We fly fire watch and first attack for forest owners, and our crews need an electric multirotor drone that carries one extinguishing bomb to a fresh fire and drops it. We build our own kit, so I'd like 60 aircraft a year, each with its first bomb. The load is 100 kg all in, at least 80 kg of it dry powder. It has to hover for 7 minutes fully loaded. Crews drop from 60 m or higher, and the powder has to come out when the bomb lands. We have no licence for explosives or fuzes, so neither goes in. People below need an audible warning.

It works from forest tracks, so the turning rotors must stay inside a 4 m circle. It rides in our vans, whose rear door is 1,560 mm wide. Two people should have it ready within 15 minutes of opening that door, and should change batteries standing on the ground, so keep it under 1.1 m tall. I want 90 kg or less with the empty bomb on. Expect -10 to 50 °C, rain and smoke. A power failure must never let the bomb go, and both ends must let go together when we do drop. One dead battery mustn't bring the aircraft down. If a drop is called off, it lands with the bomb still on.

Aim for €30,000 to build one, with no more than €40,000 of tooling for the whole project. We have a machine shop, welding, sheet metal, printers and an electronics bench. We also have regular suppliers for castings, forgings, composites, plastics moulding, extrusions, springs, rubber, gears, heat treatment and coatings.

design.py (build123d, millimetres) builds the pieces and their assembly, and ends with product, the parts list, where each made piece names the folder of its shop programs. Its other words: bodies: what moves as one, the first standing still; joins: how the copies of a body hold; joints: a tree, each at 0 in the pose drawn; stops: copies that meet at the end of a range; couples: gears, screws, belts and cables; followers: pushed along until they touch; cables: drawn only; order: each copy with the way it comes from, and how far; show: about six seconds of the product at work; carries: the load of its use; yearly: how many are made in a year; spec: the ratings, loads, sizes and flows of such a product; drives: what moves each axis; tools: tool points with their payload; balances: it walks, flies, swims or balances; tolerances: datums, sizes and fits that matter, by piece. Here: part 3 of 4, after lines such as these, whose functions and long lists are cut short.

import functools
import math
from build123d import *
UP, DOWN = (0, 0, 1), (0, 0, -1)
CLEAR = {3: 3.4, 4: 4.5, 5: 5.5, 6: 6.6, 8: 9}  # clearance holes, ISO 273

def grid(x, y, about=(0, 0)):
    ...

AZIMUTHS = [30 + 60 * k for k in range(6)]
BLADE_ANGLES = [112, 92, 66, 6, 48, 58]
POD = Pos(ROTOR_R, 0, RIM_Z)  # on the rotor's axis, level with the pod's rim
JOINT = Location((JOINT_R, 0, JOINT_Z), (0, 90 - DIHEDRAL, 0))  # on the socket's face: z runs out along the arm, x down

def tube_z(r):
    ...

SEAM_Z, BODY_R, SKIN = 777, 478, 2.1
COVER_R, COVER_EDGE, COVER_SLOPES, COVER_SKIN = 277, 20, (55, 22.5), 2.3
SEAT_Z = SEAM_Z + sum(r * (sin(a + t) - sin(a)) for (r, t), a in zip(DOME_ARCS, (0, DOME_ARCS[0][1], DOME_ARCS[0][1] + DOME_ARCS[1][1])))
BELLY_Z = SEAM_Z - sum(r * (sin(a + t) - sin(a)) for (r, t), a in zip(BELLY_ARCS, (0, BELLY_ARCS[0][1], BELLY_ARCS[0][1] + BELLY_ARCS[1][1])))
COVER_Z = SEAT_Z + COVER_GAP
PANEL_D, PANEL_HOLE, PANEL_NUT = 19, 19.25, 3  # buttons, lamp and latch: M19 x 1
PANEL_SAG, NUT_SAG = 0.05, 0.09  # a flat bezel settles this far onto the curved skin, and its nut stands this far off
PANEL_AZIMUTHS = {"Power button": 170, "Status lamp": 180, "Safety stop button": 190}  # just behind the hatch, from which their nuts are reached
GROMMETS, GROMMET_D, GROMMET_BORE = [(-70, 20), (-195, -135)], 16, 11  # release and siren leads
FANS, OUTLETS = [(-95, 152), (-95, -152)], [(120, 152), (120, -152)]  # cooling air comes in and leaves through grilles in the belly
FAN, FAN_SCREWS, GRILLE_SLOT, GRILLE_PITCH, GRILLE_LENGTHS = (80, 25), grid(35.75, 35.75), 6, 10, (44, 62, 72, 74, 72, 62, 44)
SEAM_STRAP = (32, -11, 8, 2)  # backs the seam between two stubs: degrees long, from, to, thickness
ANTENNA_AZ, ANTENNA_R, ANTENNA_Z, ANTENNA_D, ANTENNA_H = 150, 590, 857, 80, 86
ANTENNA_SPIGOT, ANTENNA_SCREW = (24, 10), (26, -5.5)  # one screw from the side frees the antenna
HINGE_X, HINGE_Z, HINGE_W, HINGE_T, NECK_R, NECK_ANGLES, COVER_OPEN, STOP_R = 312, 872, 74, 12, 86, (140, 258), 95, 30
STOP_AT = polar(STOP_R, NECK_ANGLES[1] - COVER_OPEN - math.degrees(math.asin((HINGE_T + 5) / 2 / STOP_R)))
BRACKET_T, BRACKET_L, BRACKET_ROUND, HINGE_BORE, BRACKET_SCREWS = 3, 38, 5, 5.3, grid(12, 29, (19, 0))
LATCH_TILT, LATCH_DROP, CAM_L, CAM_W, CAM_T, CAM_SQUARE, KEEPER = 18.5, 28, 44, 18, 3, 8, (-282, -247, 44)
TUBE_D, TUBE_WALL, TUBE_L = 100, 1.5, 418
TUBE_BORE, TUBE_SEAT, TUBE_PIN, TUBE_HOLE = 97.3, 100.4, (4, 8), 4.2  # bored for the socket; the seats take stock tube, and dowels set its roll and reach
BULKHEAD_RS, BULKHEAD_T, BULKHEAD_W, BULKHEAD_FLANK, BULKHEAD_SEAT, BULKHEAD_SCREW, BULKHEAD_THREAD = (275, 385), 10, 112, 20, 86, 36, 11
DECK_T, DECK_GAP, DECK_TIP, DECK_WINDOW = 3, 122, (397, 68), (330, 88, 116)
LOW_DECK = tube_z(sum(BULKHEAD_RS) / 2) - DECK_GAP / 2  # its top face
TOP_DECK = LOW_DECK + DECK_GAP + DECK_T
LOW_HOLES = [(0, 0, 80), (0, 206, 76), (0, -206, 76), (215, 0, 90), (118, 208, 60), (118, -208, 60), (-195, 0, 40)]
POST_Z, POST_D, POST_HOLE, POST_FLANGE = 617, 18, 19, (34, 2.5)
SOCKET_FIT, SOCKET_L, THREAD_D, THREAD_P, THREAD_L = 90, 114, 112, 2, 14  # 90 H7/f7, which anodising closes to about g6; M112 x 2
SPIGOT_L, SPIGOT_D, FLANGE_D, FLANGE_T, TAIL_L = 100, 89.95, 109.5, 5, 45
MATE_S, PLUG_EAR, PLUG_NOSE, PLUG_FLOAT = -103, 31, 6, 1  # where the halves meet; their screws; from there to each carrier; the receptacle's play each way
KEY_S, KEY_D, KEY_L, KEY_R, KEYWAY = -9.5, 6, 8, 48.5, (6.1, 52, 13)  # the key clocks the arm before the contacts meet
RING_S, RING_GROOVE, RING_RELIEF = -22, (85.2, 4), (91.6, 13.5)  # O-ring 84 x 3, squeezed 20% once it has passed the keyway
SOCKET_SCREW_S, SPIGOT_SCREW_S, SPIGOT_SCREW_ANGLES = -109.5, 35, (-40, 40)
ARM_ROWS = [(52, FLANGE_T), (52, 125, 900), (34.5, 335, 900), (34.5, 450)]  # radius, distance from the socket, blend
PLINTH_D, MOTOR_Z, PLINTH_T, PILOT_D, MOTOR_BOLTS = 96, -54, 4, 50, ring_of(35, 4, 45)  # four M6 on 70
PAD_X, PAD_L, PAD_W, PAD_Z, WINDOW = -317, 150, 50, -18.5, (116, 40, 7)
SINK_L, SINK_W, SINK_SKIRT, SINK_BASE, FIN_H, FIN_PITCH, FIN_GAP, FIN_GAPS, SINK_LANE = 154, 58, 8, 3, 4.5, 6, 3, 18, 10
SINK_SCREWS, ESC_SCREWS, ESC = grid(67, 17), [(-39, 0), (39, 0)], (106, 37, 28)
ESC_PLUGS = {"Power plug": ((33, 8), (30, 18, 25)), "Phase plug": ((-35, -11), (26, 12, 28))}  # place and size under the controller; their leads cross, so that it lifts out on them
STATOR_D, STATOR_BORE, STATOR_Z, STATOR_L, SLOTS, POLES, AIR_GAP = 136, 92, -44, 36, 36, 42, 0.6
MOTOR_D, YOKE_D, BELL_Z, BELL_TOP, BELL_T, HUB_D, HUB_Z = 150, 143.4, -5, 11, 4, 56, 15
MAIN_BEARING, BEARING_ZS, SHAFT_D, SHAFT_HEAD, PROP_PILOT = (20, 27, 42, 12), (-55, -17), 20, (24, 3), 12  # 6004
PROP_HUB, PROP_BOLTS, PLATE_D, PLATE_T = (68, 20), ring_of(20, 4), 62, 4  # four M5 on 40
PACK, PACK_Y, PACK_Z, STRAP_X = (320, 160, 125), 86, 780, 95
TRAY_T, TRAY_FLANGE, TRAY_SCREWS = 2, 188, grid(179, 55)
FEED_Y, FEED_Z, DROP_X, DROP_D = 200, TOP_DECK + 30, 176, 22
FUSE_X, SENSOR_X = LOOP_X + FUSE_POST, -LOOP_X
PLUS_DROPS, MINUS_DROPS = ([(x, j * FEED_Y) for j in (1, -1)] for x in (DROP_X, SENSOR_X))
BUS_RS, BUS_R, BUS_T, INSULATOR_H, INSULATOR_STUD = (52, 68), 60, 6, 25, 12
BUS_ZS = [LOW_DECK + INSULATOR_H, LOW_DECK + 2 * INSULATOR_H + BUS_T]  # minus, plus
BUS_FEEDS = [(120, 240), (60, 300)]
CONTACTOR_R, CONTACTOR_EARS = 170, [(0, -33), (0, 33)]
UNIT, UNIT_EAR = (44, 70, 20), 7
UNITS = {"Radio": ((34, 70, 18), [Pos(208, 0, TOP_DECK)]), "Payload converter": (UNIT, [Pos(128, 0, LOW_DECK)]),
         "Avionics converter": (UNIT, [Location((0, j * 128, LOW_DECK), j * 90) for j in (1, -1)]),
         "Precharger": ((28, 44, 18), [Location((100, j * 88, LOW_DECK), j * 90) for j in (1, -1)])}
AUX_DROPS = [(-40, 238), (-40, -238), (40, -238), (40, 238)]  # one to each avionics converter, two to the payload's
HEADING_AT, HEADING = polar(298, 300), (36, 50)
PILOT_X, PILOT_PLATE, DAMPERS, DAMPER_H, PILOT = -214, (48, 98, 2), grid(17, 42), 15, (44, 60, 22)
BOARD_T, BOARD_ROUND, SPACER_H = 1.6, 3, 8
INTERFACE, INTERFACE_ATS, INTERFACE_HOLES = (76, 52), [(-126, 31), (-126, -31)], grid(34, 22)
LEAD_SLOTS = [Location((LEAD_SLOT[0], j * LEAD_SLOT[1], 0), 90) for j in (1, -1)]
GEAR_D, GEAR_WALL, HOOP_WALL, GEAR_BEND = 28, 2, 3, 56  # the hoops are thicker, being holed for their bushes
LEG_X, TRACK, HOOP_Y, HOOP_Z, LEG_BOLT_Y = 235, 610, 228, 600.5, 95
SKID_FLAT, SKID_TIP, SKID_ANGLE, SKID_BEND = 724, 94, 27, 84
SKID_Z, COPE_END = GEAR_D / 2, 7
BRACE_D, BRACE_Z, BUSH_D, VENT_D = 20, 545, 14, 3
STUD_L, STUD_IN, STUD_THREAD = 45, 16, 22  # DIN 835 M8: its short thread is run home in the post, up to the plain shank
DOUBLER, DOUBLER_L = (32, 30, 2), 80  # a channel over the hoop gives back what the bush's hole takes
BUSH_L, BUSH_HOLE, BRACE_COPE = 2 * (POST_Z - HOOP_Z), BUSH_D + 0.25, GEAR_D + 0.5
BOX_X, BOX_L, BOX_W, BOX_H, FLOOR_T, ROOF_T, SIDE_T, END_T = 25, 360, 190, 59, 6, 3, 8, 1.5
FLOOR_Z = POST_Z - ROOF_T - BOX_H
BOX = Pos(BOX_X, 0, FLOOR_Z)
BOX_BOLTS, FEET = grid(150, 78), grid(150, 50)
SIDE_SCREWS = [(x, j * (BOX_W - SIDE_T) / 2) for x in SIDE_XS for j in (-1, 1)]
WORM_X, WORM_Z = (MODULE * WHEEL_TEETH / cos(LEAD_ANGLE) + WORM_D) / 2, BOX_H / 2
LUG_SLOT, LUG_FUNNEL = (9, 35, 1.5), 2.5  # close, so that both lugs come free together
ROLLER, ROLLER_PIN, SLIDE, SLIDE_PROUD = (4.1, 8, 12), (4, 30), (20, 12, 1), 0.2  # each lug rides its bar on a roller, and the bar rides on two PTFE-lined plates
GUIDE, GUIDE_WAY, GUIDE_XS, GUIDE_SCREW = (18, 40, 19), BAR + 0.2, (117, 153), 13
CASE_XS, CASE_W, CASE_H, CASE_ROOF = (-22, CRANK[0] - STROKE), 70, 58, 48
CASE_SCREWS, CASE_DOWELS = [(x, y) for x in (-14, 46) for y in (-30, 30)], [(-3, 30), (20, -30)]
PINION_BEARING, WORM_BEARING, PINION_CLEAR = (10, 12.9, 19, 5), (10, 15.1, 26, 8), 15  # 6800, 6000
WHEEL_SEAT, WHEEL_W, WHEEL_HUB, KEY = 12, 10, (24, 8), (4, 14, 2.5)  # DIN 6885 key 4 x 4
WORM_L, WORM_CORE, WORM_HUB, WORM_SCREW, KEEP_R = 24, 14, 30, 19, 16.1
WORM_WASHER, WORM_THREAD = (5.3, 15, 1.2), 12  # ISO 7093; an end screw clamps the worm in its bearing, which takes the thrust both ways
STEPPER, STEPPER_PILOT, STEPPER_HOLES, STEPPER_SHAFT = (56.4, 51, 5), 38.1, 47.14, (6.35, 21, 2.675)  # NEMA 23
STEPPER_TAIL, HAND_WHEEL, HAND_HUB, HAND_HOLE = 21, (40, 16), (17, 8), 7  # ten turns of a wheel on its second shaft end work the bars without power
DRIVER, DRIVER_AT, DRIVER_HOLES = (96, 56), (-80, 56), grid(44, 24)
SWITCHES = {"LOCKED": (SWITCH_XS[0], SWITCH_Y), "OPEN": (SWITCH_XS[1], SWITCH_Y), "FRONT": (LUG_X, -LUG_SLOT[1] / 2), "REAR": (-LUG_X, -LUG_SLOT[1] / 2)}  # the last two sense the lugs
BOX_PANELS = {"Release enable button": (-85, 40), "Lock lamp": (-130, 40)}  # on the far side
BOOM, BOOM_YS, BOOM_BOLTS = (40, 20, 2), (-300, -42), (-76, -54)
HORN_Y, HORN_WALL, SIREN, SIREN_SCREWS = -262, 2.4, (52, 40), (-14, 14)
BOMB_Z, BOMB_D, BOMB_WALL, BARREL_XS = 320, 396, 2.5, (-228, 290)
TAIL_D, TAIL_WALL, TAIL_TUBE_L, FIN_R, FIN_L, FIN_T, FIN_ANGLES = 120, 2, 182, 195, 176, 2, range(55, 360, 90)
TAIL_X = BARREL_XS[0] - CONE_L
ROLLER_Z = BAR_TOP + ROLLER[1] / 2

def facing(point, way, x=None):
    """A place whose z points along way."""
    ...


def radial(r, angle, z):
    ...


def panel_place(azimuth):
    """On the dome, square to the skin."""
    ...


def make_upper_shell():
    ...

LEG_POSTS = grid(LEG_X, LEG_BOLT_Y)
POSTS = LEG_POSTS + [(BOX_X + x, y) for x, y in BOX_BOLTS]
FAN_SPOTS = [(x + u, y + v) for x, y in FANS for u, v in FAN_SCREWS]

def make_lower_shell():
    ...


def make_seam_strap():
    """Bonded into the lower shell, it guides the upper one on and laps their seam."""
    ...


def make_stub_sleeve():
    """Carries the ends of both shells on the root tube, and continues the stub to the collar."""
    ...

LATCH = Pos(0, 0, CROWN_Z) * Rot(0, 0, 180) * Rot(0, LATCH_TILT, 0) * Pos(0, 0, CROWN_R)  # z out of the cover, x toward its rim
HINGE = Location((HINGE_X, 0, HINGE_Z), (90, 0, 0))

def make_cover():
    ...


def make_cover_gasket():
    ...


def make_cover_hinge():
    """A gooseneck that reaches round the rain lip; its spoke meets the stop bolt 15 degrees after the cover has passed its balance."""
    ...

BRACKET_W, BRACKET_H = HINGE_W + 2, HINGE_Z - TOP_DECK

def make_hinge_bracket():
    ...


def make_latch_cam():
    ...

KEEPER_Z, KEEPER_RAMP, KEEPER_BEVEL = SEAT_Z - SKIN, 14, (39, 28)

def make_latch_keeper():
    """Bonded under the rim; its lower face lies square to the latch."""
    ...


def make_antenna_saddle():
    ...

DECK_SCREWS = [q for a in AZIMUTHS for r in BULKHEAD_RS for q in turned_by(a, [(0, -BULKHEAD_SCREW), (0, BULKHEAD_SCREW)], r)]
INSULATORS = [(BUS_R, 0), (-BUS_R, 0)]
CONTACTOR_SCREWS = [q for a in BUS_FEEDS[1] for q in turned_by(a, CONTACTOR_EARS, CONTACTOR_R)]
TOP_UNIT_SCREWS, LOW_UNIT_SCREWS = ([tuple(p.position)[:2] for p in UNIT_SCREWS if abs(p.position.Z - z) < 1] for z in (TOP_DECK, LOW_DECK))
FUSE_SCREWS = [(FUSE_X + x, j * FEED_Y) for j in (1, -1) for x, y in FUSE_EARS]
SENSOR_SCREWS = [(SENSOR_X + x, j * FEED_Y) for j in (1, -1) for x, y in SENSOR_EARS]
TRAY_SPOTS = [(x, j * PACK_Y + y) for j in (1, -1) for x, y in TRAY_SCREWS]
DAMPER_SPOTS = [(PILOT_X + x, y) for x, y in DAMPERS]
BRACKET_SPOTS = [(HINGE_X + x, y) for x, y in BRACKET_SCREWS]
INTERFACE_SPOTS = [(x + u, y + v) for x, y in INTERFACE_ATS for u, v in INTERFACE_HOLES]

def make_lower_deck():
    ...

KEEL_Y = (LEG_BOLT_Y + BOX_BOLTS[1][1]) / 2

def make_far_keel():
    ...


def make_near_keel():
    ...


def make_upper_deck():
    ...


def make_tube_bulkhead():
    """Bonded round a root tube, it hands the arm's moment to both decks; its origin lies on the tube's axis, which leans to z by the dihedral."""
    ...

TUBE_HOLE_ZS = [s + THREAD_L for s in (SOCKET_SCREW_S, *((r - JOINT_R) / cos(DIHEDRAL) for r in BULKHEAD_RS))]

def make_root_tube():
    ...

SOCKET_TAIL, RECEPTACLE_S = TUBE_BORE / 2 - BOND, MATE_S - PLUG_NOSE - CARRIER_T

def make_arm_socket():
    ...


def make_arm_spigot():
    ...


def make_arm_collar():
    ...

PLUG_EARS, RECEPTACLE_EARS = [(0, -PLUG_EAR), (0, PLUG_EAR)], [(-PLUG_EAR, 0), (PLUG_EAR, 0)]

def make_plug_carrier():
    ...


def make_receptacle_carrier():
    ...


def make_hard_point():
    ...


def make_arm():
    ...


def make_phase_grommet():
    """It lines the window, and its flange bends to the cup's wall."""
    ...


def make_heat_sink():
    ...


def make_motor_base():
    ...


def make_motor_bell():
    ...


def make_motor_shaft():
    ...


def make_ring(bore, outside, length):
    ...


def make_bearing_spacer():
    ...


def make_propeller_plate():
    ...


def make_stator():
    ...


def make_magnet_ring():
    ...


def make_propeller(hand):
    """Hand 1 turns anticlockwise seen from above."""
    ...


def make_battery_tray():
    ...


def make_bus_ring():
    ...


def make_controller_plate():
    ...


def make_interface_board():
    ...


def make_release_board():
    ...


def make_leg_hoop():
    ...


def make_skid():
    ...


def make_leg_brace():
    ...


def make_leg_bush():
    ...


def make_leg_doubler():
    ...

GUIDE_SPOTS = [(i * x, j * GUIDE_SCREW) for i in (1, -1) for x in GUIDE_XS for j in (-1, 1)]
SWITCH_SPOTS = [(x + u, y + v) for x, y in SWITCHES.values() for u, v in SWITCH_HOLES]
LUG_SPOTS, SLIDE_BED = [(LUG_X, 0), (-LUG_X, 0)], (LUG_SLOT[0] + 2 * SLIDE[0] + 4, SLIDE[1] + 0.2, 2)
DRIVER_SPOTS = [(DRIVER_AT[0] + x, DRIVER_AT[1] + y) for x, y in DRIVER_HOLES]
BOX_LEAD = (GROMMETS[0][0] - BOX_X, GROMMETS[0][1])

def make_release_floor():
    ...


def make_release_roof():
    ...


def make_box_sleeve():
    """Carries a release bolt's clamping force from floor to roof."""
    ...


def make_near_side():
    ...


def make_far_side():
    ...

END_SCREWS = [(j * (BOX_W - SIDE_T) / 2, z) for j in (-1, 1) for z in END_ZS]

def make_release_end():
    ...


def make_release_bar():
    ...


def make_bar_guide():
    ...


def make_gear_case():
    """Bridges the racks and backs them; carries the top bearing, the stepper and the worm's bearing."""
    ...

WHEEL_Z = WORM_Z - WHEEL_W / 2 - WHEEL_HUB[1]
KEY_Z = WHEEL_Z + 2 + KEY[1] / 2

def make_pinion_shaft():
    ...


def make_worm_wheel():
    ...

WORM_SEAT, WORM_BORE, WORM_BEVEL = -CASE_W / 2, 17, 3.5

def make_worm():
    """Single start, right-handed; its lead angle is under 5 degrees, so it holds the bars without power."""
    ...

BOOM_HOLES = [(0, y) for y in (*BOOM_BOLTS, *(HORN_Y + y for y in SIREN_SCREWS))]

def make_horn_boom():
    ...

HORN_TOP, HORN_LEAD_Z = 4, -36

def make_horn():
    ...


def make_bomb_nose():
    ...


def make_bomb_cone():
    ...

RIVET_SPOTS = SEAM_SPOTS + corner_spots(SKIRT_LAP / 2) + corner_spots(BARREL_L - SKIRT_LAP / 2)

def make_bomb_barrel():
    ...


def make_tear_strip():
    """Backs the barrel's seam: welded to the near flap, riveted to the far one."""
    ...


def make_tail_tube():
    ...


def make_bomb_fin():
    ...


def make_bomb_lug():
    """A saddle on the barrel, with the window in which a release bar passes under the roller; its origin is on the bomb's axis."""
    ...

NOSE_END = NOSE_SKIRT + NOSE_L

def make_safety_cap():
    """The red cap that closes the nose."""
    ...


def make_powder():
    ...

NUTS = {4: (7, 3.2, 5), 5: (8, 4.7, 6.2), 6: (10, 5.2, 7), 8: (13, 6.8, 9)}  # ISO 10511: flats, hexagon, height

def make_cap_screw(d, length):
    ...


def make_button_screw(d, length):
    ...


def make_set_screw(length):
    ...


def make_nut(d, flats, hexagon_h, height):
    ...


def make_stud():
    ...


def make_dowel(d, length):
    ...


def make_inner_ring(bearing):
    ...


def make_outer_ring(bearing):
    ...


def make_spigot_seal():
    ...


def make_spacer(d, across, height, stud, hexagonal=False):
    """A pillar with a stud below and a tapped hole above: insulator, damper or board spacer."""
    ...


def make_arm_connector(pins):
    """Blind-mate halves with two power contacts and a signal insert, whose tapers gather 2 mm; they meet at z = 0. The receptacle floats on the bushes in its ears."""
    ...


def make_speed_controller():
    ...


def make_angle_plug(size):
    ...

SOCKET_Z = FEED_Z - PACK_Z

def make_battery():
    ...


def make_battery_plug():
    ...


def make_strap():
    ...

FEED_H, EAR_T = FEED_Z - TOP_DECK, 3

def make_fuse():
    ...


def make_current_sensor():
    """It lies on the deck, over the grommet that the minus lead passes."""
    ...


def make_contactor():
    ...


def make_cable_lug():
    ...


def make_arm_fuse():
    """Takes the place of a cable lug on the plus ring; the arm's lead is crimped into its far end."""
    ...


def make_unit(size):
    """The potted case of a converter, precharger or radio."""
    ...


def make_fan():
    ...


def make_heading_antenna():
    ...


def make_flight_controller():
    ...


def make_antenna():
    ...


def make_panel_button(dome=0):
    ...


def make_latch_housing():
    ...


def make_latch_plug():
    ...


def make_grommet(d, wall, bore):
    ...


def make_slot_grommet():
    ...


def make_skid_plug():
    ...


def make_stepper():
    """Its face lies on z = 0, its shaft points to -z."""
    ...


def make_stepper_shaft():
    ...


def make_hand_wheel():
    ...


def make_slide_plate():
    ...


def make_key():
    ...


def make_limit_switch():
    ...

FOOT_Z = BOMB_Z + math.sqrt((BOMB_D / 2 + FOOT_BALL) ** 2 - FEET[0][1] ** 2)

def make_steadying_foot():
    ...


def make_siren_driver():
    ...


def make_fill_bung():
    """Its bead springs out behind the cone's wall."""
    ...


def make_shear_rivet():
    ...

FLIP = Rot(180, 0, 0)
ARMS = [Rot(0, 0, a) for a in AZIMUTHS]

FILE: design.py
JOINTS, PODS = [a * JOINT for a in ARMS], [a * POD for a in ARMS]
ROTORS = [p * Rot(0, 0, b - a) for p, a, b in zip(PODS, AZIMUTHS, BLADE_ANGLES)]
SINKS = [p * Pos(PAD_X, 0, PAD_Z) for p in PODS]
BOMB = Location((0, 0, BOMB_Z), (0, 90, 0))  # z toward the nose, x down
WORM = BOX * facing((WORM_X, 0, WORM_Z), (0, 1, 0), (-1, 0, 0))
SIDES = [Pos(0, PACK_Y, PACK_Z), Rot(0, 0, 180) * Pos(0, PACK_Y, PACK_Z)]
ANTENNA = Rot(0, 0, ANTENNA_AZ) * Pos(ANTENNA_R, 0, ANTENNA_Z)
HORN = BOX * Pos(0, HORN_Y, BOX_H - BOOM[1])
ENDS = [BOX * facing((i * BOX_L / 2, 0, 0), (i, 0, 0), (0, i, 0)) for i in (1, -1)]
INTERFACES = [Pos(*at, LOW_DECK + SPACER_H) for at in INTERFACE_ATS]
DRIVER_PLACE = BOX * Pos(*DRIVER_AT, SPACER_H)
PANELS = {name: Pos(0, 0, SEAM_Z) * panel_place(a) for name, a in PANEL_AZIMUTHS.items()}
PANELS |= {name: BOX * facing((x, BOX_W / 2, z), (0, 1, 0), (1, 0, 0)) for name, (x, z) in BOX_PANELS.items()}
HAND = WORM * Pos(0, 0, BOX_W / 2 + 1)
MATES = [j * Pos(0, 0, MATE_S) for j in JOINTS]
BOMB_LUGS = [facing((BOX_X + x, 0, BOMB_Z), (1, 0, 0), (0, 1, 0)) for x, y in LUG_SPOTS]
PILOT_Z = TOP_DECK + DAMPER_H + PILOT_PLATE[2]
LUG_PLACES = [Rot(0, 0, a) * Pos(BUS_R, 0, z + BUS_T) for z, feeds in zip(BUS_ZS, BUS_FEEDS) for a in (*AZIMUTHS, *feeds)]


def each(frames, *places):
    return [f * p for f in frames for p in places]


def spots(points, z, turn=Location(), on=Location()):
    return [on * Pos(x, y, z) * turn for x, y in points]


def bulkhead_place(k):
    """The outer bulkhead is the inner one, turned over."""
    return Pos(BULKHEAD_RS[k], 0, tube_z(BULKHEAD_RS[k])) * Rot(0, 180 * k, 0) * facing((0, 0, 0), (1, 0, 0), (0, 1, 0))


AT = {
    "Upper shell": [Pos(0, 0, SEAM_Z)], "Lower shell": [Pos(0, 0, SEAM_Z)], "Stub sleeve": JOINTS, "Seam strap": each(ARMS, Rot(0, 0, 30 - SEAM_STRAP[0] / 2) * Pos(0, 0, SEAM_Z)),

    "Fan": spots(FANS, BELLY_Z + SKIN), "Fan screw, nylon patch": spots(FAN_SPOTS, BELLY_Z, FLIP),
    "Cover": [Pos(0, 0, COVER_Z)], "Cover gasket": [Pos(0, 0, SEAT_Z)], "Cover hinge": [HINGE], "Hinge bracket": [Pos(HINGE_X, 0, TOP_DECK)],
    "Hinge washer": [HINGE * Pos(0, 0, z) for z in (HINGE_W / 2, -BRACKET_W / 2)],
    "Hinge bolt": spots([(0, 0), STOP_AT], BRACKET_W / 2 + BRACKET_T, on=HINGE),
    "Hinge nut": spots([(0, 0), STOP_AT], -BRACKET_W / 2 - BRACKET_T, FLIP, HINGE),
    "Latch housing": [LATCH], "Latch plug": [LATCH], "Latch cam": [LATCH * Pos(0, 0, -LATCH_DROP - CAM_T)],
    "Cam screw": [LATCH * Pos(0, 0, -LATCH_DROP - CAM_T) * FLIP], "Latch keeper": [Pos(0, 0, KEEPER_Z)],
    **{name: [place * Pos(0, 0, -PANEL_SAG * (name in PANEL_AZIMUTHS))] for name, place in PANELS.items()},
    "Panel nut": [p * Pos(0, 0, -t) * FLIP for p, t in zip((*PANELS.values(), LATCH), (*[SKIN + NUT_SAG] * 3, SIDE_T, SIDE_T, COVER_SKIN + 0.13))],
    "Antenna saddle": [ANTENNA], "GNSS antenna": [ANTENNA], "Antenna screw": [ANTENNA * radial(ANTENNA_SCREW[0], 90, ANTENNA_SCREW[1])],
    "Grommet": spots(GROMMETS, BELLY_Z), "Deck grommet": spots(PLUS_DROPS + MINUS_DROPS + AUX_DROPS, TOP_DECK, FLIP), "Roof grommet": spots([BOX_LEAD], BOX_H + ROOF_T, FLIP, BOX),
    "Slot grommet": each(LEAD_SLOTS, Pos(0, 0, TOP_DECK) * FLIP), "Lower deck grommet": spots([LOW_HOLES[-1][:2]], LOW_DECK, FLIP),

    "Lower deck": [Pos(0, 0, LOW_DECK - DECK_T)], "Upper deck": [Pos(0, 0, TOP_DECK - DECK_T)],
    "Tube bulkhead": each(ARMS, bulkhead_place(0), bulkhead_place(1)),
    "Tube dowel": each(JOINTS, *(radial(BULKHEAD_W / 2 - TUBE_PIN[1], a, z - THREAD_L) for z in TUBE_HOLE_ZS[1:] for a in (90, 270))),
    "Far keel": [Pos(0, KEEL_Y, LOW_DECK - DECK_T) * FLIP], "Near keel": [Pos(0, -KEEL_Y, LOW_DECK - DECK_T) * FLIP],
    "Deck screw": spots(DECK_SCREWS, LOW_DECK - DECK_T, FLIP) + spots(DECK_SCREWS, TOP_DECK),
    "Hard point": spots(POSTS, POST_Z), "Hard point screw, thread lock": spots(POSTS, LOW_DECK),
    "Root tube": each(JOINTS, Pos(0, 0, -THREAD_L)), "Arm socket": JOINTS,
    "Socket screw": each(JOINTS, *(radial(TUBE_D / 2, a, SOCKET_SCREW_S) for a in (90, 270))),
    "Receptacle carrier": each(JOINTS, Pos(0, 0, RECEPTACLE_S)), "Plug carrier": each(MATES, Pos(0, 0, PLUG_NOSE)), "Arm receptacle": MATES, "Arm plug": MATES,
    "Receptacle screw, nylon patch": each(MATES, *spots(RECEPTACLE_EARS, EAR_T - PLUG_NOSE)), "Plug screw, nylon patch": each(MATES, *spots(PLUG_EARS, PLUG_NOSE - EAR_T, FLIP)),

    "Arm": PODS, "Phase grommet": PODS, "Arm spigot": JOINTS, "Arm collar": JOINTS,
    "Collar lock screw": each(JOINTS, radial(FLANGE_D / 2 + 6, 0, FLANGE_T / 2)),
    "Spigot key": each(JOINTS, radial(KEY_R - KEY_L, 0, KEY_S)), "Spigot seal": each(JOINTS, Pos(0, 0, RING_S)),
    "Spigot screw": each(JOINTS, *(radial(ARM_ROWS[0][0], a, SPIGOT_SCREW_S) for a in SPIGOT_SCREW_ANGLES)),
    "Heat sink": SINKS, "Speed controller": SINKS, **{name: each(SINKS, Pos(*at, -ESC[2])) for name, (at, size) in ESC_PLUGS.items()},
    "Heat sink screw, thread lock": each(SINKS, *spots(SINK_SCREWS, SINK_BASE)), "Controller screw, thread lock": each(SINKS, *spots(ESC_SCREWS, SINK_BASE)),

    "Motor base": PODS, "Motor stator": each(PODS, Pos(0, 0, STATOR_Z)), "Motor screw, thread lock": each(PODS, *spots(MOTOR_BOLTS, MOTOR_Z - PLINTH_T, FLIP)),
    "Motor bearing outer": each(PODS, *(Pos(0, 0, z) for z in BEARING_ZS)), "Motor bearing inner": each(PODS, *(Pos(0, 0, z) for z in BEARING_ZS)),
    "Bearing spacer": each(PODS, Pos(0, 0, BEARING_ZS[0] + MAIN_BEARING[3])),
    "Motor bell": ROTORS, "Motor magnet ring": ROTORS, "Motor shaft": ROTORS,
    "Shaft washer": each(ROTORS, Pos(0, 0, BEARING_ZS[0]) * FLIP), "Shaft screw, thread lock": each(ROTORS, Pos(0, 0, BEARING_ZS[0] - 2) * FLIP),
    "Propeller CW": each(ROTORS[::2], Pos(0, 0, HUB_Z)), "Propeller CCW": each(ROTORS[1::2], Pos(0, 0, HUB_Z)),
    "Propeller plate": each(ROTORS, Pos(0, 0, HUB_Z + PROP_HUB[1])), "Propeller screw, thread lock": each(ROTORS, *spots(PROP_BOLTS, HUB_Z + PROP_HUB[1] + PLATE_T)),

    "Battery tray": SIDES, "Battery": SIDES, "Battery strap": each(SIDES, Pos(-STRAP_X, 0), Pos(STRAP_X, 0)),
    "Battery plug": each(SIDES, Pos(0, PACK[1] / 2, SOCKET_Z)),
    "Fuse": spots([(FUSE_X, FEED_Y), (FUSE_X, -FEED_Y)], TOP_DECK), "Current sensor": spots(MINUS_DROPS, TOP_DECK),
    "Contactor": [Rot(0, 0, a) * Pos(CONTACTOR_R, 0, LOW_DECK) for a in BUS_FEEDS[1]], "Contactor screw": spots(CONTACTOR_SCREWS, LOW_DECK + EAR_T),
    "Insulator nut": spots(INSULATORS, LOW_DECK - DECK_T, FLIP),
    "Bus insulator": spots(INSULATORS, LOW_DECK) + spots(INSULATORS, BUS_ZS[0] + BUS_T), "Bus ring": [Pos(0, 0, z) for z in BUS_ZS],
    "Cable lug": LUG_PLACES[:8] + LUG_PLACES[14:], "Arm fuse": LUG_PLACES[8:14], "Lug screw": each(LUG_PLACES, Pos(0, 0, 3)), "Bus screw": spots(INSULATORS, BUS_ZS[1] + BUS_T),
    **{name: places for name, (size, places) in UNITS.items()}, "Heading antenna": [Pos(*HEADING_AT, TOP_DECK)],
    "Equipment screw, nylon patch": (spots(LOW_UNIT_SCREWS, LOW_DECK + EAR_T) + spots(TOP_UNIT_SCREWS + FUSE_SCREWS + SENSOR_SCREWS, TOP_DECK + EAR_T)
                                     + spots(TRAY_SPOTS, TOP_DECK + TRAY_T) + spots(BRACKET_SPOTS, TOP_DECK + BRACKET_T)),
    "Damper": spots(DAMPER_SPOTS, TOP_DECK), "Controller plate": [Pos(PILOT_X, 0, TOP_DECK + DAMPER_H)], "Damper screw": spots(DAMPER_SPOTS, PILOT_Z),
    "Flight controller": [Pos(PILOT_X, 0, PILOT_Z)], "Interface board": INTERFACES, "Release board": [DRIVER_PLACE],
    "Board spacer": spots(INTERFACE_SPOTS, LOW_DECK) + spots(DRIVER_SPOTS, 0, on=BOX),
    "Board screw": spots(INTERFACE_SPOTS, LOW_DECK + SPACER_H + BOARD_T) + spots(DRIVER_HOLES, BOARD_T, on=DRIVER_PLACE),

    "Leg hoop": [Pos(i * LEG_X, 0, HOOP_Z) for i in (1, -1)], "Leg brace": [Pos(i * LEG_X, 0, BRACE_Z) for i in (1, -1)],
    "Skid": [Pos(0, j * TRACK / 2, SKID_Z) for j in (1, -1)], "Leg bush": spots(LEG_POSTS, POST_Z - BUSH_L),
    "Leg doubler": spots(LEG_POSTS, HOOP_Z + GEAR_D / 2 + DOUBLER[2], Rot(0, 0, 90) * FLIP), "Leg stud": spots(LEG_POSTS, POST_Z, FLIP), "Leg nut": spots(LEG_POSTS, POST_Z - BUSH_L, FLIP),
    "Skid plug": [Pos(i * SKID_FLAT / 2, j * TRACK / 2, SKID_Z) * Rot(0, i * (90 - SKID_ANGLE), 0) * Pos(0, 0, SKID_TIP) for j in (1, -1) for i in (1, -1)],

    "Release floor": [BOX], "Release roof": [BOX * Pos(0, 0, BOX_H)], "Release end": ENDS,
    "Near side": [BOX * Pos(0, (SIDE_T - BOX_W) / 2) * Rot(90, 0, 0)], "Far side": [BOX * Pos(0, (BOX_W - SIDE_T) / 2) * Rot(90, 0, 0)],
    "Floor screw": spots(SIDE_SCREWS, -FLOOR_T, FLIP, BOX), "Box screw": spots(SIDE_SCREWS, BOX_H + ROOF_T, on=BOX) + each(ENDS, *spots(END_SCREWS, END_T)),
    "Release bolt": spots(BOX_BOLTS, -FLOOR_T, FLIP, BOX), "Box sleeve": spots(BOX_BOLTS, 0, on=BOX),
    "Slide plate": spots([(x + i * (LUG_SLOT[0] + SLIDE[0]) / 2, y) for x, y in LUG_SPOTS for i in (-1, 1)], SLIDE_PROUD, on=BOX),
    "Release bar": [BOX * Location((0, 0, SLIDE_PROUD), a) for a in (0, 180)], "Bar guide": [BOX * Pos(i * x, 0) for i in (1, -1) for x in GUIDE_XS], "Guide screw": spots(GUIDE_SPOTS, GUIDE[2], on=BOX),
    "Gear case": [BOX], "Case dowel": spots(CASE_DOWELS, -5, on=BOX), "Case screw": spots(CASE_SCREWS, -FLOOR_T, FLIP, BOX),
    "Pinion shaft": [BOX], "Worm wheel": [BOX * Pos(0, 0, WHEEL_Z)], "Wheel key": [BOX * facing((WHEEL_SEAT / 2 - KEY[2], 0, KEY_Z), (1, 0, 0), UP)],
    "Wheel set screw": [BOX * radial(WHEEL_SEAT / 2 + 5.985, 180, WHEEL_Z + WHEEL_HUB[1] / 2)],
    "Pinion bearing outer": [BOX * Pos(0, 0, z) for z in (-PINION_BEARING[3], CASE_ROOF)], "Pinion bearing inner": [BOX * Pos(0, 0, z) for z in (-PINION_BEARING[3], CASE_ROOF)],
    "Worm": [WORM], "Worm set screw": [WORM * radial(STEPPER_SHAFT[2] + 4, 180, WORM_SCREW)],
    "Worm bearing outer": [WORM * Pos(0, 0, WORM_SEAT)], "Worm bearing inner": [WORM * Pos(0, 0, WORM_SEAT)],
    "Bearing keeper screw": spots([(-KEEP_R, 0), (KEEP_R, 0)], WORM_SEAT, FLIP, WORM),
    "Worm washer": [WORM * Pos(0, 0, WORM_SEAT) * FLIP], "Worm end screw, thread lock": [WORM * Pos(0, 0, WORM_SEAT - WORM_WASHER[2]) * FLIP],
    "Release stepper": [WORM * Pos(0, 0, CASE_W / 2)], "Stepper shaft": [WORM * Pos(0, 0, CASE_W / 2)],
    "Stepper screw": spots(grid(STEPPER_HOLES / 2, STEPPER_HOLES / 2), CASE_W / 2 + STEPPER[2], on=WORM),
    "Hand wheel": [HAND], "Hand wheel screw": [HAND * radial(STEPPER_SHAFT[2] + 6, 180, HAND_HUB[1] / 2)],
    "Limit switch": spots(SWITCHES.values(), 0, on=BOX), "Switch screw": spots(SWITCH_SPOTS, 7, on=BOX),
    "Steadying foot": spots(FEET, FOOT_Z - FLOOR_Z, on=BOX), "Foot nut": spots(FEET, -FLOOR_T, FLIP, BOX),
    "Horn boom": [BOX * Pos(0, 0, BOX_H - BOOM[1] / 2)], "Boom sleeve": spots(BOOM_HOLES, BOX_H - BOOM[1] + BOOM[2], on=BOX), "Horn": [HORN], "Siren driver": [HORN * Pos(0, 0, -HORN_TOP)],
    "Boom screw": spots(BOOM_HOLES[:2], BOX_H + ROOF_T, on=BOX) + spots(BOOM_HOLES[2:], BOX_H, on=BOX), "Boom nut": spots(BOOM_HOLES[:2], BOX_H - BOOM[1], FLIP, BOX),

    "Bomb barrel": [BOMB * Pos(0, 0, BARREL_XS[0])], "Bomb nose": [BOMB * Pos(0, 0, BARREL_XS[1])], "Bomb cone": [BOMB * Pos(0, 0, TAIL_X)],
    "Tail tube": [BOMB * Pos(0, 0, TAIL_X - TAIL_TUBE_L)], "Bomb fin": [Pos(TAIL_X - TAIL_TUBE_L, 0, BOMB_Z) * Rot(a, 0, 0) * Pos(0, TAIL_D / 2) for a in FIN_ANGLES],
    "Bomb lug": BOMB_LUGS, "Lug roller": each(BOMB_LUGS, facing((-ROLLER[2] / 2, ROLLER_Z, 0), (1, 0, 0))), "Roller pin": each(BOMB_LUGS, facing((-ROLLER_PIN[1] / 2, ROLLER_Z, 0), (1, 0, 0))),
    "Safety cap": [BOMB * Pos(0, 0, BARREL_XS[1] + NOSE_END)], "Powder": [BOMB * Pos(0, 0, TAIL_X)], "Fill bung": [BOMB * Pos(0, 0, TAIL_X)],
    "Tear strip": [BOMB * Pos(0, 0, BARREL_XS[0])], "Shear rivet": each([BOMB * Pos(0, 0, BARREL_XS[0])], *RIVET_SPOTS),
}

if __name__ == "__main__":
    assembly = Compound(children=[
        *[p * make_upper_shell() for p in AT["Upper shell"]],  # Upper shell
        *[p * make_lower_shell() for p in AT["Lower shell"]],  # Lower shell
        *[p * make_stub_sleeve() for p in AT["Stub sleeve"]],  # Stub sleeve
        *[p * make_seam_strap() for p in AT["Seam strap"]],  # Seam strap
        *[p * make_fan() for p in AT["Fan"]],  # Fan
        *[p * make_button_screw(4, 10) for p in AT["Fan screw, nylon patch"]],  # Fan screw, nylon patch
        *[p * make_cover() for p in AT["Cover"]],  # Cover
        *[p * make_cover_gasket() for p in AT["Cover gasket"]],  # Cover gasket
        *[p * make_cover_hinge() for p in AT["Cover hinge"]],  # Cover hinge
        *[p * make_hinge_bracket() for p in AT["Hinge bracket"]],  # Hinge bracket
        *[p * make_ring(5.3, 10, 1) for p in AT["Hinge washer"]],  # Hinge washer
        *[p * make_cap_screw(5, 90) for p in AT["Hinge bolt"]],  # Hinge bolt
        *[p * make_nut(5, *NUTS[5]) for p in AT["Hinge nut"]],  # Hinge nut
        *[p * make_latch_housing() for p in AT["Latch housing"]],  # Latch housing
        *[p * make_latch_plug() for p in AT["Latch plug"]],  # Latch plug
        *[p * make_latch_cam() for p in AT["Latch cam"]],  # Latch cam
        *[p * make_button_screw(6, 8) for p in AT["Cam screw"]],  # Cam screw
        *[p * make_latch_keeper() for p in AT["Latch keeper"]],  # Latch keeper
        *[p * make_panel_button() for p in AT["Power button"]],  # Power button
        *[p * make_panel_button(3) for p in AT["Status lamp"]],  # Status lamp
        *[p * make_panel_button(1) for p in AT["Safety stop button"]],  # Safety stop button
        *[p * make_panel_button() for p in AT["Release enable button"]],  # Release enable button
        *[p * make_panel_button(3) for p in AT["Lock lamp"]],  # Lock lamp
        *[p * make_nut(PANEL_D, 22, PANEL_NUT, PANEL_NUT) for p in AT["Panel nut"]],  # Panel nut
        *[p * make_antenna_saddle() for p in AT["Antenna saddle"]],  # Antenna saddle
        *[p * make_antenna() for p in AT["GNSS antenna"]],  # GNSS antenna
        *[p * make_heading_antenna() for p in AT["Heading antenna"]],  # Heading antenna
        *[p * make_button_screw(3, 20) for p in AT["Antenna screw"]],  # Antenna screw
        *[p * make_grommet(GROMMET_D, SKIN, GROMMET_BORE) for p in AT["Grommet"]],  # Grommet
        *[p * make_grommet(DROP_D, DECK_T, 14) for p in AT["Deck grommet"]],  # Deck grommet
        *[p * make_slot_grommet() for p in AT["Slot grommet"]],  # Slot grommet
        *[p * make_grommet(LOW_HOLES[-1][2], DECK_T, 32) for p in AT["Lower deck grommet"]],  # Lower deck grommet
        *[p * make_grommet(GROMMET_D, ROOF_T, GROMMET_BORE) for p in AT["Roof grommet"]],  # Roof grommet
        *[p * make_lower_deck() for p in AT["Lower deck"]],  # Lower deck
        *[p * make_upper_deck() for p in AT["Upper deck"]],  # Upper deck
        *[p * make_tube_bulkhead() for p in AT["Tube bulkhead"]],  # Tube bulkhead
        *[p * make_dowel(*TUBE_PIN) for p in AT["Tube dowel"]],  # Tube dowel
        *[p * make_far_keel() for p in AT["Far keel"]],  # Far keel
        *[p * make_near_keel() for p in AT["Near keel"]],  # Near keel
        *[p * make_cap_screw(5, 12) for p in AT["Deck screw"]],  # Deck screw
        *[p * make_hard_point() for p in AT["Hard point"]],  # Hard point
        *[p * make_cap_screw(8, 16) for p in AT["Hard point screw, thread lock"]],  # Hard point screw, thread lock
        *[p * make_root_tube() for p in AT["Root tube"]],  # Root tube
        *[p * make_arm_socket() for p in AT["Arm socket"]],  # Arm socket
        *[p * make_button_screw(4, 10) for p in AT["Socket screw"]],  # Socket screw
        *[p * make_receptacle_carrier() for p in AT["Receptacle carrier"]],  # Receptacle carrier
        *[p * make_plug_carrier() for p in AT["Plug carrier"]],  # Plug carrier
        *[p * make_arm_connector(False) for p in AT["Arm receptacle"]],  # Arm receptacle
        *[p * make_arm_connector(True) for p in AT["Arm plug"]],  # Arm plug
        *[p * make_button_screw(3, 6) for p in AT["Receptacle screw, nylon patch"]],  # Receptacle screw, nylon patch
        *[p * make_button_screw(3, 6) for p in AT["Plug screw, nylon patch"]],  # Plug screw, nylon patch
        *[p * make_arm() for p in AT["Arm"]],  # Arm
        *[p * make_arm_spigot() for p in AT["Arm spigot"]],  # Arm spigot
        *[p * make_arm_collar() for p in AT["Arm collar"]],  # Arm collar
        *[p * make_set_screw(6) for p in AT["Collar lock screw"]],  # Collar lock screw
        *[p * make_dowel(KEY_D, KEY_L) for p in AT["Spigot key"]],  # Spigot key
        *[p * make_spigot_seal() for p in AT["Spigot seal"]],  # Spigot seal
        *[p * make_button_screw(3, 6) for p in AT["Spigot screw"]],  # Spigot screw
        *[p * make_heat_sink() for p in AT["Heat sink"]],  # Heat sink
        *[p * make_speed_controller() for p in AT["Speed controller"]],  # Speed controller
        *[p * make_angle_plug(ESC_PLUGS["Power plug"][1]) for p in AT["Power plug"]],  # Power plug
        *[p * make_phase_grommet() for p in AT["Phase grommet"]],  # Phase grommet
        *[p * make_angle_plug(ESC_PLUGS["Phase plug"][1]) for p in AT["Phase plug"]],  # Phase plug
        *[p * make_button_screw(4, 10) for p in AT["Heat sink screw, thread lock"]],  # Heat sink screw, thread lock
        *[p * make_button_screw(4, 8) for p in AT["Controller screw, thread lock"]],  # Controller screw, thread lock
        *[p * make_motor_base() for p in AT["Motor base"]],  # Motor base
        *[p * make_stator() for p in AT["Motor stator"]],  # Motor stator
        *[p * make_cap_screw(6, 16) for p in AT["Motor screw, thread lock"]],  # Motor screw, thread lock
        *[p * make_outer_ring(MAIN_BEARING) for p in AT["Motor bearing outer"]],  # Motor bearing outer
        *[p * make_inner_ring(MAIN_BEARING) for p in AT["Motor bearing inner"]],  # Motor bearing inner
        *[p * make_bearing_spacer() for p in AT["Bearing spacer"]],  # Bearing spacer
        *[p * make_motor_bell() for p in AT["Motor bell"]],  # Motor bell
        *[p * make_magnet_ring() for p in AT["Motor magnet ring"]],  # Motor magnet ring
        *[p * make_motor_shaft() for p in AT["Motor shaft"]],  # Motor shaft
        *[p * make_ring(8.4, 24, 2) for p in AT["Shaft washer"]],  # Shaft washer
        *[p * make_cap_screw(8, 16) for p in AT["Shaft screw, thread lock"]],  # Shaft screw, thread lock
        *[p * make_propeller(-1) for p in AT["Propeller CW"]],  # Propeller CW
        *[p * make_propeller(1) for p in AT["Propeller CCW"]],  # Propeller CCW
        *[p * make_propeller_plate() for p in AT["Propeller plate"]],  # Propeller plate
        *[p * make_cap_screw(5, 35) for p in AT["Propeller screw, thread lock"]],  # Propeller screw, thread lock
        *[p * make_battery_tray() for p in AT["Battery tray"]],  # Battery tray
        *[p * make_battery() for p in AT["Battery"]],  # Battery
        *[p * make_strap() for p in AT["Battery strap"]],  # Battery strap
        *[p * make_battery_plug() for p in AT["Battery plug"]],  # Battery plug
        *[p * make_fuse() for p in AT["Fuse"]],  # Fuse
        *[p * make_current_sensor() for p in AT["Current sensor"]],  # Current sensor
        *[p * make_contactor() for p in AT["Contactor"]],  # Contactor
        *[p * make_button_screw(4, 8) for p in AT["Contactor screw"]],  # Contactor screw
        *[p * make_unit(UNITS["Precharger"][0]) for p in AT["Precharger"]],  # Precharger
        *[p * make_spacer(6, 18, INSULATOR_H, INSULATOR_STUD, True) for p in AT["Bus insulator"]],  # Bus insulator
        *[p * make_nut(6, *NUTS[6]) for p in AT["Insulator nut"]],  # Insulator nut
        *[p * make_bus_ring() for p in AT["Bus ring"]],  # Bus ring
        *[p * make_cable_lug() for p in AT["Cable lug"]],  # Cable lug
        *[p * make_arm_fuse() for p in AT["Arm fuse"]],  # Arm fuse
        *[p * make_button_screw(6, 10) for p in AT["Lug screw"]],  # Lug screw
        *[p * make_cap_screw(6, 16) for p in AT["Bus screw"]],  # Bus screw
        *[p * make_unit(UNITS["Radio"][0]) for p in AT["Radio"]],  # Radio
        *[p * make_unit(UNIT) for p in AT["Avionics converter"]],  # Avionics converter
        *[p * make_unit(UNIT) for p in AT["Payload converter"]],  # Payload converter
        *[p * make_button_screw(3, 6) for p in AT["Equipment screw, nylon patch"]],  # Equipment screw, nylon patch
        *[p * make_spacer(3, 10, DAMPER_H, 6) for p in AT["Damper"]],  # Damper
        *[p * make_controller_plate() for p in AT["Controller plate"]],  # Controller plate
        *[p * make_button_screw(3, 6) for p in AT["Damper screw"]],  # Damper screw
        *[p * make_flight_controller() for p in AT["Flight controller"]],  # Flight controller
        *[p * make_interface_board() for p in AT["Interface board"]],  # Interface board
        *[p * make_release_board() for p in AT["Release board"]],  # Release board
        *[p * make_spacer(3, 5.5, SPACER_H, 5, True) for p in AT["Board spacer"]],  # Board spacer
        *[p * make_button_screw(3, 6) for p in AT["Board screw"]],  # Board screw
        *[p * make_leg_hoop() for p in AT["Leg hoop"]],  # Leg hoop
        *[p * make_leg_brace() for p in AT["Leg brace"]],  # Leg brace
        *[p * make_skid() for p in AT["Skid"]],  # Skid
        *[p * make_leg_bush() for p in AT["Leg bush"]],  # Leg bush
        *[p * make_leg_doubler() for p in AT["Leg doubler"]],  # Leg doubler
        *[p * make_stud() for p in AT["Leg stud"]],  # Leg stud
        *[p * make_nut(8, *NUTS[8]) for p in AT["Leg nut"]],  # Leg nut
        *[p * make_skid_plug() for p in AT["Skid plug"]],  # Skid plug
        *[p * make_release_floor() for p in AT["Release floor"]],  # Release floor
        *[p * make_release_roof() for p in AT["Release roof"]],  # Release roof
        *[p * make_release_end() for p in AT["Release end"]],  # Release end
        *[p * make_near_side() for p in AT["Near side"]],  # Near side
        *[p * make_far_side() for p in AT["Far side"]],  # Far side
        *[p * make_cap_screw(4, 14) for p in AT["Floor screw"]],  # Floor screw
        *[p * make_button_screw(4, 10) for p in AT["Box screw"]],  # Box screw
        *[p * make_cap_screw(8, 85) for p in AT["Release bolt"]],  # Release bolt

        *[p * make_box_sleeve() for p in AT["Box sleeve"]],  # Box sleeve
        *[p * make_release_bar() for p in AT["Release bar"]],  # Release bar
        *[p * make_slide_plate() for p in AT["Slide plate"]],  # Slide plate
        *[p * make_bar_guide() for p in AT["Bar guide"]],  # Bar guide
        *[p * make_cap_screw(5, 25) for p in AT["Guide screw"]],  # Guide screw
        *[p * make_gear_case() for p in AT["Gear case"]],  # Gear case
        *[p * make_dowel(4, 12) for p in AT["Case dowel"]],  # Case dowel
        *[p * make_cap_screw(5, 16) for p in AT["Case screw"]],  # Case screw
        *[p * make_pinion_shaft() for p in AT["Pinion shaft"]],  # Pinion shaft
        *[p * make_worm_wheel() for p in AT["Worm wheel"]],  # Worm wheel
        *[p * make_key() for p in AT["Wheel key"]],  # Wheel key
        *[p * make_set_screw(6) for p in AT["Wheel set screw"]],  # Wheel set screw
        *[p * make_outer_ring(PINION_BEARING) for p in AT["Pinion bearing outer"]],  # Pinion bearing outer
        *[p * make_inner_ring(PINION_BEARING) for p in AT["Pinion bearing inner"]],  # Pinion bearing inner
        *[p * make_worm() for p in AT["Worm"]],  # Worm
        *[p * make_set_screw(4) for p in AT["Worm set screw"]],  # Worm set screw
        *[p * make_outer_ring(WORM_BEARING) for p in AT["Worm bearing outer"]],  # Worm bearing outer
        *[p * make_inner_ring(WORM_BEARING) for p in AT["Worm bearing inner"]],  # Worm bearing inner
        *[p * make_button_screw(4, 8) for p in AT["Bearing keeper screw"]],  # Bearing keeper screw
        *[p * make_ring(*WORM_WASHER) for p in AT["Worm washer"]],  # Worm washer
        *[p * make_cap_screw(5, 12) for p in AT["Worm end screw, thread lock"]],  # Worm end screw, thread lock
        *[p * make_stepper() for p in AT["Release stepper"]],  # Release stepper
        *[p * make_stepper_shaft() for p in AT["Stepper shaft"]],  # Stepper shaft
        *[p * make_cap_screw(4, 14) for p in AT["Stepper screw"]],  # Stepper screw
        *[p * make_hand_wheel() for p in AT["Hand wheel"]],  # Hand wheel
        *[p * make_set_screw(6) for p in AT["Hand wheel screw"]],  # Hand wheel screw
        *[p * make_limit_switch() for p in AT["Limit switch"]],  # Limit switch
        *[p * make_button_screw(3, 12) for p in AT["Switch screw"]],  # Switch screw
        *[p * make_steadying_foot() for p in AT["Steadying foot"]],  # Steadying foot
        *[p * make_nut(8, 13, 4, 4) for p in AT["Foot nut"]],  # Foot nut
        *[p * make_horn_boom() for p in AT["Horn boom"]],  # Horn boom
        *[p * make_ring(CLEAR[4], 8, BOOM[1] - 2 * BOOM[2]) for p in AT["Boom sleeve"]],  # Boom sleeve
        *[p * make_horn() for p in AT["Horn"]],  # Horn
        *[p * make_siren_driver() for p in AT["Siren driver"]],  # Siren driver
        *[p * make_button_screw(4, 30) for p in AT["Boom screw"]],  # Boom screw
        *[p * make_nut(4, *NUTS[4]) for p in AT["Boom nut"]],  # Boom nut
        *[p * make_bomb_barrel() for p in AT["Bomb barrel"]],  # Bomb barrel
        *[p * make_bomb_nose() for p in AT["Bomb nose"]],  # Bomb nose
        *[p * make_bomb_cone() for p in AT["Bomb cone"]],  # Bomb cone
        *[p * make_tear_strip() for p in AT["Tear strip"]],  # Tear strip
        *[p * make_shear_rivet() for p in AT["Shear rivet"]],  # Shear rivet
        *[p * make_tail_tube() for p in AT["Tail tube"]],  # Tail tube
        *[p * make_bomb_fin() for p in AT["Bomb fin"]],  # Bomb fin
        *[p * make_bomb_lug() for p in AT["Bomb lug"]],  # Bomb lug
        *[p * make_ring(*ROLLER) for p in AT["Lug roller"]],  # Lug roller
        *[p * make_dowel(*ROLLER_PIN) for p in AT["Roller pin"]],  # Roller pin
        *[p * make_safety_cap() for p in AT["Safety cap"]],  # Safety cap
        *[p * make_powder() for p in AT["Powder"]],  # Powder
        *[p * make_fill_bung() for p in AT["Fill bung"]],  # Fill bung
    ])

# ================================================================ product
def made(name, material, finish, **words):
    return {name: {"folder": name.lower().replace(" ", "_"), "material": material, "finish": finish, **words}}


def thread(male, d, pitch, start, end):
    return {"male": male, "d": d, "pitch": pitch, "from": list(start), "to": list(end)}


def tapped(points, d, pitch, z0, z1):
    return [thread(False, d, pitch, (x, y, z0), (x, y, z1)) for x, y in points]


def unit(name, finish, material, grams, **words):
    return {"bought": name, "finish": finish, "material": material, "grams": grams, **words}


def bearing_rings(name, size, *grams):
    return {f"{name} {ring}": unit(f"sealed ball bearing {size}", "steel", "steel", g) for ring, g in zip(("outer", "inner"), grams)}


def pillar(d, pitch, height, stud):
    return [thread(True, d, pitch, (0, 0, 0), (0, 0, -stud)), thread(False, d, pitch, (0, 0, height), (0, 0, height - min(2 * d, height - 2)))]


RED, GREEN, BRIGHT = "#e0140c paint", "#30362a paint", "aluminium"
AL, AL7075, SHEET, STEEL = "aluminium 6061-T6", "aluminium 7075-T6", "aluminium 5052-H32", "alloy steel 42CrMo4"
PANEL_THREAD = [thread(True, PANEL_D, 1, (0, 0, 0), (0, 0, -16))]
MOTOR = "frameless brushless outrunner motor 136 x 36, 36 slots 42 poles, 70 rpm/V, 150 A, 270 A peak"
STEPPER_NAME = "double-shaft stepper motor NEMA 23 x 51, 2.8 A, 2.2 mH, 1 N m"
# A screw without a lock nut goes in with thread lock, or with a nylon patch where it lies near plastics
STANDARD = {
    "ISO4762 M4x14": ["Floor screw", "Stepper screw"], "ISO4762 M5x16": ["Case screw"], "ISO4762 M5x25": ["Guide screw"], "ISO4762 M5x35": ["Propeller screw, thread lock"], "ISO4762 M5x90": ["Hinge bolt"],
    "ISO4762 M5x12": ["Deck screw", "Worm end screw, thread lock"], "ISO4762 M6x16": ["Motor screw, thread lock", "Bus screw"], "ISO4762 M8x16": ["Shaft screw, thread lock", "Hard point screw, thread lock"], "ISO4762 M8x85": ["Release bolt"],
    "ISO7380 M3x6": ["Board screw", "Spigot screw", "Equipment screw, nylon patch", "Damper screw", "Plug screw, nylon patch", "Receptacle screw, nylon patch"], "ISO7380 M3x12": ["Switch screw"], "ISO7380 M3x20": ["Antenna screw"],
    "ISO7380 M4x10": ["Heat sink screw, thread lock", "Box screw", "Socket screw", "Fan screw, nylon patch"], "ISO7380 M4x30": ["Boom screw"],
    "ISO7380 M4x8": ["Controller screw, thread lock", "Bearing keeper screw", "Contactor screw"], "ISO7380 M6x8": ["Cam screw"], "ISO7380 M6x10": ["Lug screw"],
    "ISO4026 M4x4": ["Worm set screw"], "ISO4026 M4x6": ["Collar lock screw", "Wheel set screw", "Hand wheel screw"], "ISO10511 M4": ["Boom nut"], "ISO7040 M5": ["Hinge nut"], "ISO7040 M6": ["Insulator nut"], "ISO7040 M8": ["Leg nut"], "ISO4035 M8": ["Foot nut"],
    "NYLON M5": ["Hinge washer"], "ISO2338 4x8": ["Tube dowel"], "ISO2338 4x12": ["Case dowel"], "ISO2338 4x30": ["Roller pin"], "ISO2338 6x8": ["Spigot key"], "ORING 84x3": ["Spigot seal"],
}
PIECES = {
    **made("Upper shell", "ABS", RED), **made("Lower shell", "ABS", RED), **made("Cover", "ABS", RED), **made("Stub sleeve", "ASA", RED), **made("Antenna saddle", "ASA", RED),
    **made("Cover gasket", "foam", "black foam"), **made("Cover hinge", "ASA", "black plastic"), **made("Hinge bracket", SHEET, BRIGHT),
    **made("Latch cam", "stainless steel 304", "stainless steel"), **made("Latch keeper", "ASA", "black plastic"),
    **made("Lower deck", AL7075, "black anodised aluminium"), **made("Upper deck", AL7075, "black anodised aluminium"), **made("Tube bulkhead", AL, BRIGHT),
    **made("Hard point", AL, BRIGHT), **made("Root tube", AL, BRIGHT), **made("Arm spigot", AL7075, BRIGHT),
    **made("Plug carrier", AL, BRIGHT), **made("Receptacle carrier", AL, BRIGHT), **made("Far keel", AL, BRIGHT), **made("Near keel", AL, BRIGHT), **made("Seam strap", "ABS", "black plastic"),
    **made("Arm socket", AL7075, BRIGHT, threads=[thread(True, THREAD_D, THREAD_P, (0, 0, 0), (0, 0, -THREAD_L))]),
    **made("Arm collar", AL7075, RED, threads=[thread(False, THREAD_D, THREAD_P, (0, 0, -THREAD_L), (0, 0, 0))]),
    **made("Arm", "aluminium A356", RED), **made("Heat sink", AL, "black anodised aluminium"),
    **made("Motor base", AL, BRIGHT), **made("Motor bell", AL7075, BRIGHT), **made("Motor shaft", STEEL, "zinc steel"), **made("Bearing spacer", AL, BRIGHT),
    **made("Propeller plate", AL7075, "black anodised aluminium"), **made("Battery tray", SHEET, BRIGHT), **made("Bus ring", "copper", "tin"), **made("Controller plate", SHEET, BRIGHT),
    **made("Interface board", "FR4", "green"), **made("Release board", "FR4", "green"),
    **made("Leg hoop", AL, RED), **made("Skid", AL, RED), **made("Leg brace", AL, RED), **made("Leg bush", AL, RED), **made("Leg doubler", AL, RED),
    **made("Release floor", AL, "black anodised aluminium"), **made("Release roof", AL, "black anodised aluminium"), **made("Near side", AL, "black anodised aluminium"), **made("Far side", AL, "black anodised aluminium"),
    **made("Release end", SHEET, "black anodised aluminium"), **made("Horn boom", AL, "black anodised aluminium"), **made("Horn", "ASA", "#e8301c plastic"),
    **made("Release bar", STEEL, "zinc steel"), **made("Bar guide", AL, BRIGHT), **made("Gear case", AL, BRIGHT), **made("Box sleeve", AL, BRIGHT),
    **made("Pinion shaft", STEEL, "zinc steel"), **made("Worm", STEEL, "zinc steel"), **made("Worm wheel", "phosphor bronze", "bronze"),
    **made("Bomb barrel", SHEET, "#ecece4 paint"), **made("Bomb nose", SHEET, GREEN), **made("Bomb cone", SHEET, GREEN), **made("Tail tube", AL, GREEN),
    **made("Bomb fin", SHEET, "#7c8378 paint"), **made("Bomb lug", AL, "#ecece4 paint"), **made("Safety cap", "ASA", "#e0140c plastic"), **made("Tear strip", SHEET, "#ecece4 paint"),
    **{name: {"bought": size} for size, names in STANDARD.items() for name in names},
    "Motor stator": unit(MOTOR, "copper", "copper", 1620), "Motor magnet ring": unit(MOTOR, "blackened steel", "steel", 800),
    "Propeller CW": unit("carbon propeller 42.5 x 18 CW", "#5c6472 plastic", "carbon fibre", 480), "Propeller CCW": unit("carbon propeller 42.5 x 18 CCW", "#5c6472 plastic", "carbon fibre", 480),
    **bearing_rings("Motor bearing", "6004-2RS C3", 48, 21), **bearing_rings("Pinion bearing", "6800-2RS", 3.5, 2), **bearing_rings("Worm bearing", "6000-2RS", 13, 6),
    "Shaft washer": unit("large washer ISO 7093 M8", "zinc steel", "steel", 6), "Worm washer": unit("large washer ISO 7093 M5", "zinc steel", "steel", 1.5),
    "Speed controller": unit("potted sensorless speed controller (ESC) 80 V, 160 A, 300 A peak, with current limit and telemetry", "#24405c plastic", "aluminium", 280, threads=tapped(ESC_SCREWS, 4, 0.7, 0, -8)),
    "Arm plug": unit("blind-mate power plug, 2 x 250 A and 3 signal pins", "#e6b422 plastic", "PA6", 70), "Arm receptacle": unit("float-mounted blind-mate power receptacle, 2 x 250 A and 3 signal sockets", "#e6b422 plastic", "PA6", 70),
    "Power plug": unit("latching angle plug, 2 x 250 A and 3 signal pins", "#e6b422 plastic", "PA6", 24), "Phase plug": unit("latching angle plug, 3 x 160 A, 300 A peak", "#e6b422 plastic", "PA6", 20),
    "Battery": unit("lithium battery pack 18S, 66.6 V 40 Ah, 20 C, 9 milliohm, with BMS protection, thermistor and CAN telemetry", "#2f4f7f plastic", "PC", 13000),
    "Battery plug": unit("anti-spark battery plug 300 A, 700 A peak, with data contacts and two separately fused auxiliary pairs", "#e6b422 plastic", "PA6", 110),
    "Battery strap": unit("cam buckle strap, 25 mm webbing", "black fabric", "fabric", 35, flexible=True),
    "Fuse": unit("bolt-down fuse 400 A 125 V in its shrouded holder", "#d8d2c0 plastic", "PA6", 120), "Current sensor": unit("Hall current sensor 800 A", "#3058a8 plastic", "PA6", 50),
    "Contactor": unit("sealed DC contactor 400 A, 800 A peak, coil 24 V 4 W", "black plastic", "PA6", 330), "Precharger": unit("precharge relay 100 V, coil 24 V 1 W, with its resistor 47 ohm 25 W", "black plastic", "PA6", 45),
    "Fan": unit("fan 80 x 25 IP55, 24 V 4 W, with M4 inserts", "black plastic", "PBT", 85, threads=tapped(FAN_SCREWS, 4, 0.7, 0, 10)),
    "Bus insulator": unit("busbar insulator M6 x 25, male-female", "#a03020 plastic", "PA6", 18, threads=pillar(6, 1, INSULATOR_H, INSULATOR_STUD)),
    "Cable lug": unit("tubular cable lug M6", "tin", "copper", 12),
    "Arm fuse": unit("sleeved bolt-down fuse 200 A 125 V, with M6 eye and crimp barrel", "#d8d2c0 plastic", "PA6", 45),
    "Avionics converter": unit("DC-DC converter 72 V to 5.2 V 5 A and 24 V 2 A, with inhibit input", BRIGHT, "aluminium", 100),
    "Payload converter": unit("DC-DC converter 72 V to 24 V 6 A, with two diode-isolated inputs and enable input", BRIGHT, "aluminium", 120),
    "Radio": unit("control and telemetry radio 5 V 3 W with internal antennas", "dark grey plastic", "ABS", 70),
    "Flight controller": unit("flight controller 5 V 3 W, two supply inputs, triple IMU, barometer and standby compass", "#e07820 plastic", "ABS", 75),
    "Damper": unit("silicone gel damper 10 x 15 M3, male-female, 0.5 N/mm", "black rubber", "silicone", 3, threads=pillar(3, 0.5, DAMPER_H, 6)),
    "Board spacer": unit("hexagon spacer M3 x 8, male-female", "brass", "brass", 2, threads=pillar(3, 0.5, SPACER_H, 5)),
    "Heading antenna": unit("GNSS heading receiver with helix antenna, 5 V 1 W", "#343c22 plastic", "PC", 35),
    "GNSS antenna": unit("GNSS receiver with helix antenna, moving base, 5 V 1 W", "#343c22 plastic", "PC", 130, threads=[thread(False, 3, 0.5, *((0, ANTENNA_SPIGOT[0] / 2 - depth, ANTENNA_SCREW[1]) for depth in (0, 8)))]),
    "Power button": unit("two-pole latching push switch 19 mm IP67, 24 V 3 A", "stainless steel", "stainless steel", 20, threads=PANEL_THREAD),
    "Release enable button": unit("latching push switch 19 mm IP67, 24 V 3 A", "stainless steel", "stainless steel", 20, threads=PANEL_THREAD),
    "Safety stop button": unit("two-pole latching stop switch 19 mm IP67, 24 V 3 A", RED, "stainless steel", 20, threads=PANEL_THREAD),
    "Status lamp": unit("LED indicator lamp 19 mm IP67, 24 V 0.5 W", "white plastic", "PC", 12, threads=PANEL_THREAD),
    "Lock lamp": unit("green LED indicator lamp 19 mm IP67, 24 V 0.5 W", "green plastic", "PC", 12, threads=PANEL_THREAD),
    "Panel nut": unit("panel nut M19 x 1", "stainless steel", "stainless steel", 3, threads=tapped([(0, 0)], PANEL_D, 1, 0, PANEL_NUT)),
    "Latch housing": unit("flush quarter-turn latch 19 mm", RED, "zinc", 20, threads=PANEL_THREAD),
    "Latch plug": unit("flush quarter-turn latch 19 mm", RED, "zinc", 20, threads=tapped([(0, 0)], 6, 1, -LATCH_DROP - CAM_T + 0.2, 8 - LATCH_DROP)),
    "Grommet": unit("EPDM grommet for a 16 mm hole in 2 mm", "black rubber", "rubber", 1), "Roof grommet": unit("EPDM grommet for a 16 mm hole in 3 mm", "black rubber", "rubber", 1),
    "Deck grommet": unit("EPDM grommet for a 22 mm hole in 3 mm", "black rubber", "rubber", 2), "Boom sleeve": unit("round spacer 8 x 4.5 x 16", BRIGHT, "aluminium", 1.5),
    "Slot grommet": unit("EPDM oval grommet for a 64 x 14 slot in 3 mm", "black rubber", "rubber", 3), "Lower deck grommet": unit("EPDM grommet for a 40 mm hole in 3 mm", "black rubber", "rubber", 4),
    "Phase grommet": unit("EPDM oval flanged grommet for a 40 x 22 slot", "black rubber", "rubber", 2), "Skid plug": unit("ribbed TPE tube plug 28 x 2", "#e0140c plastic", "TPE", 4),
    "Release stepper": unit(STEPPER_NAME, "blackened steel", "steel", 630), "Stepper shaft": unit(STEPPER_NAME, "steel", "steel", 22),
    "Hand wheel": unit("knurled knob 40 mm, bore 6.35", "black plastic", "PA6", 16, threads=[thread(False, 4, 0.7, *((-r, 0, HAND_HUB[1] / 2) for r in (HAND_HUB[0] / 2, STEPPER_SHAFT[0] / 2)))]),
    "Slide plate": unit("PTFE-lined steel slide plate 20 x 12 x 1", "dark grey plastic", "steel", 2), "Lug roller": unit("hardened bush DIN 179 A 4.1 x 8 x 12", "steel", "steel", 3.5),
    "Leg stud": unit("stud DIN 835 M8 x 45, 8.8", "zinc steel", "steel", 21, threads=[thread(True, 8, 1.25, (0, 0, a), (0, 0, b)) for a, b in ((0, -STUD_IN), (STUD_L - STUD_THREAD, STUD_L))]),
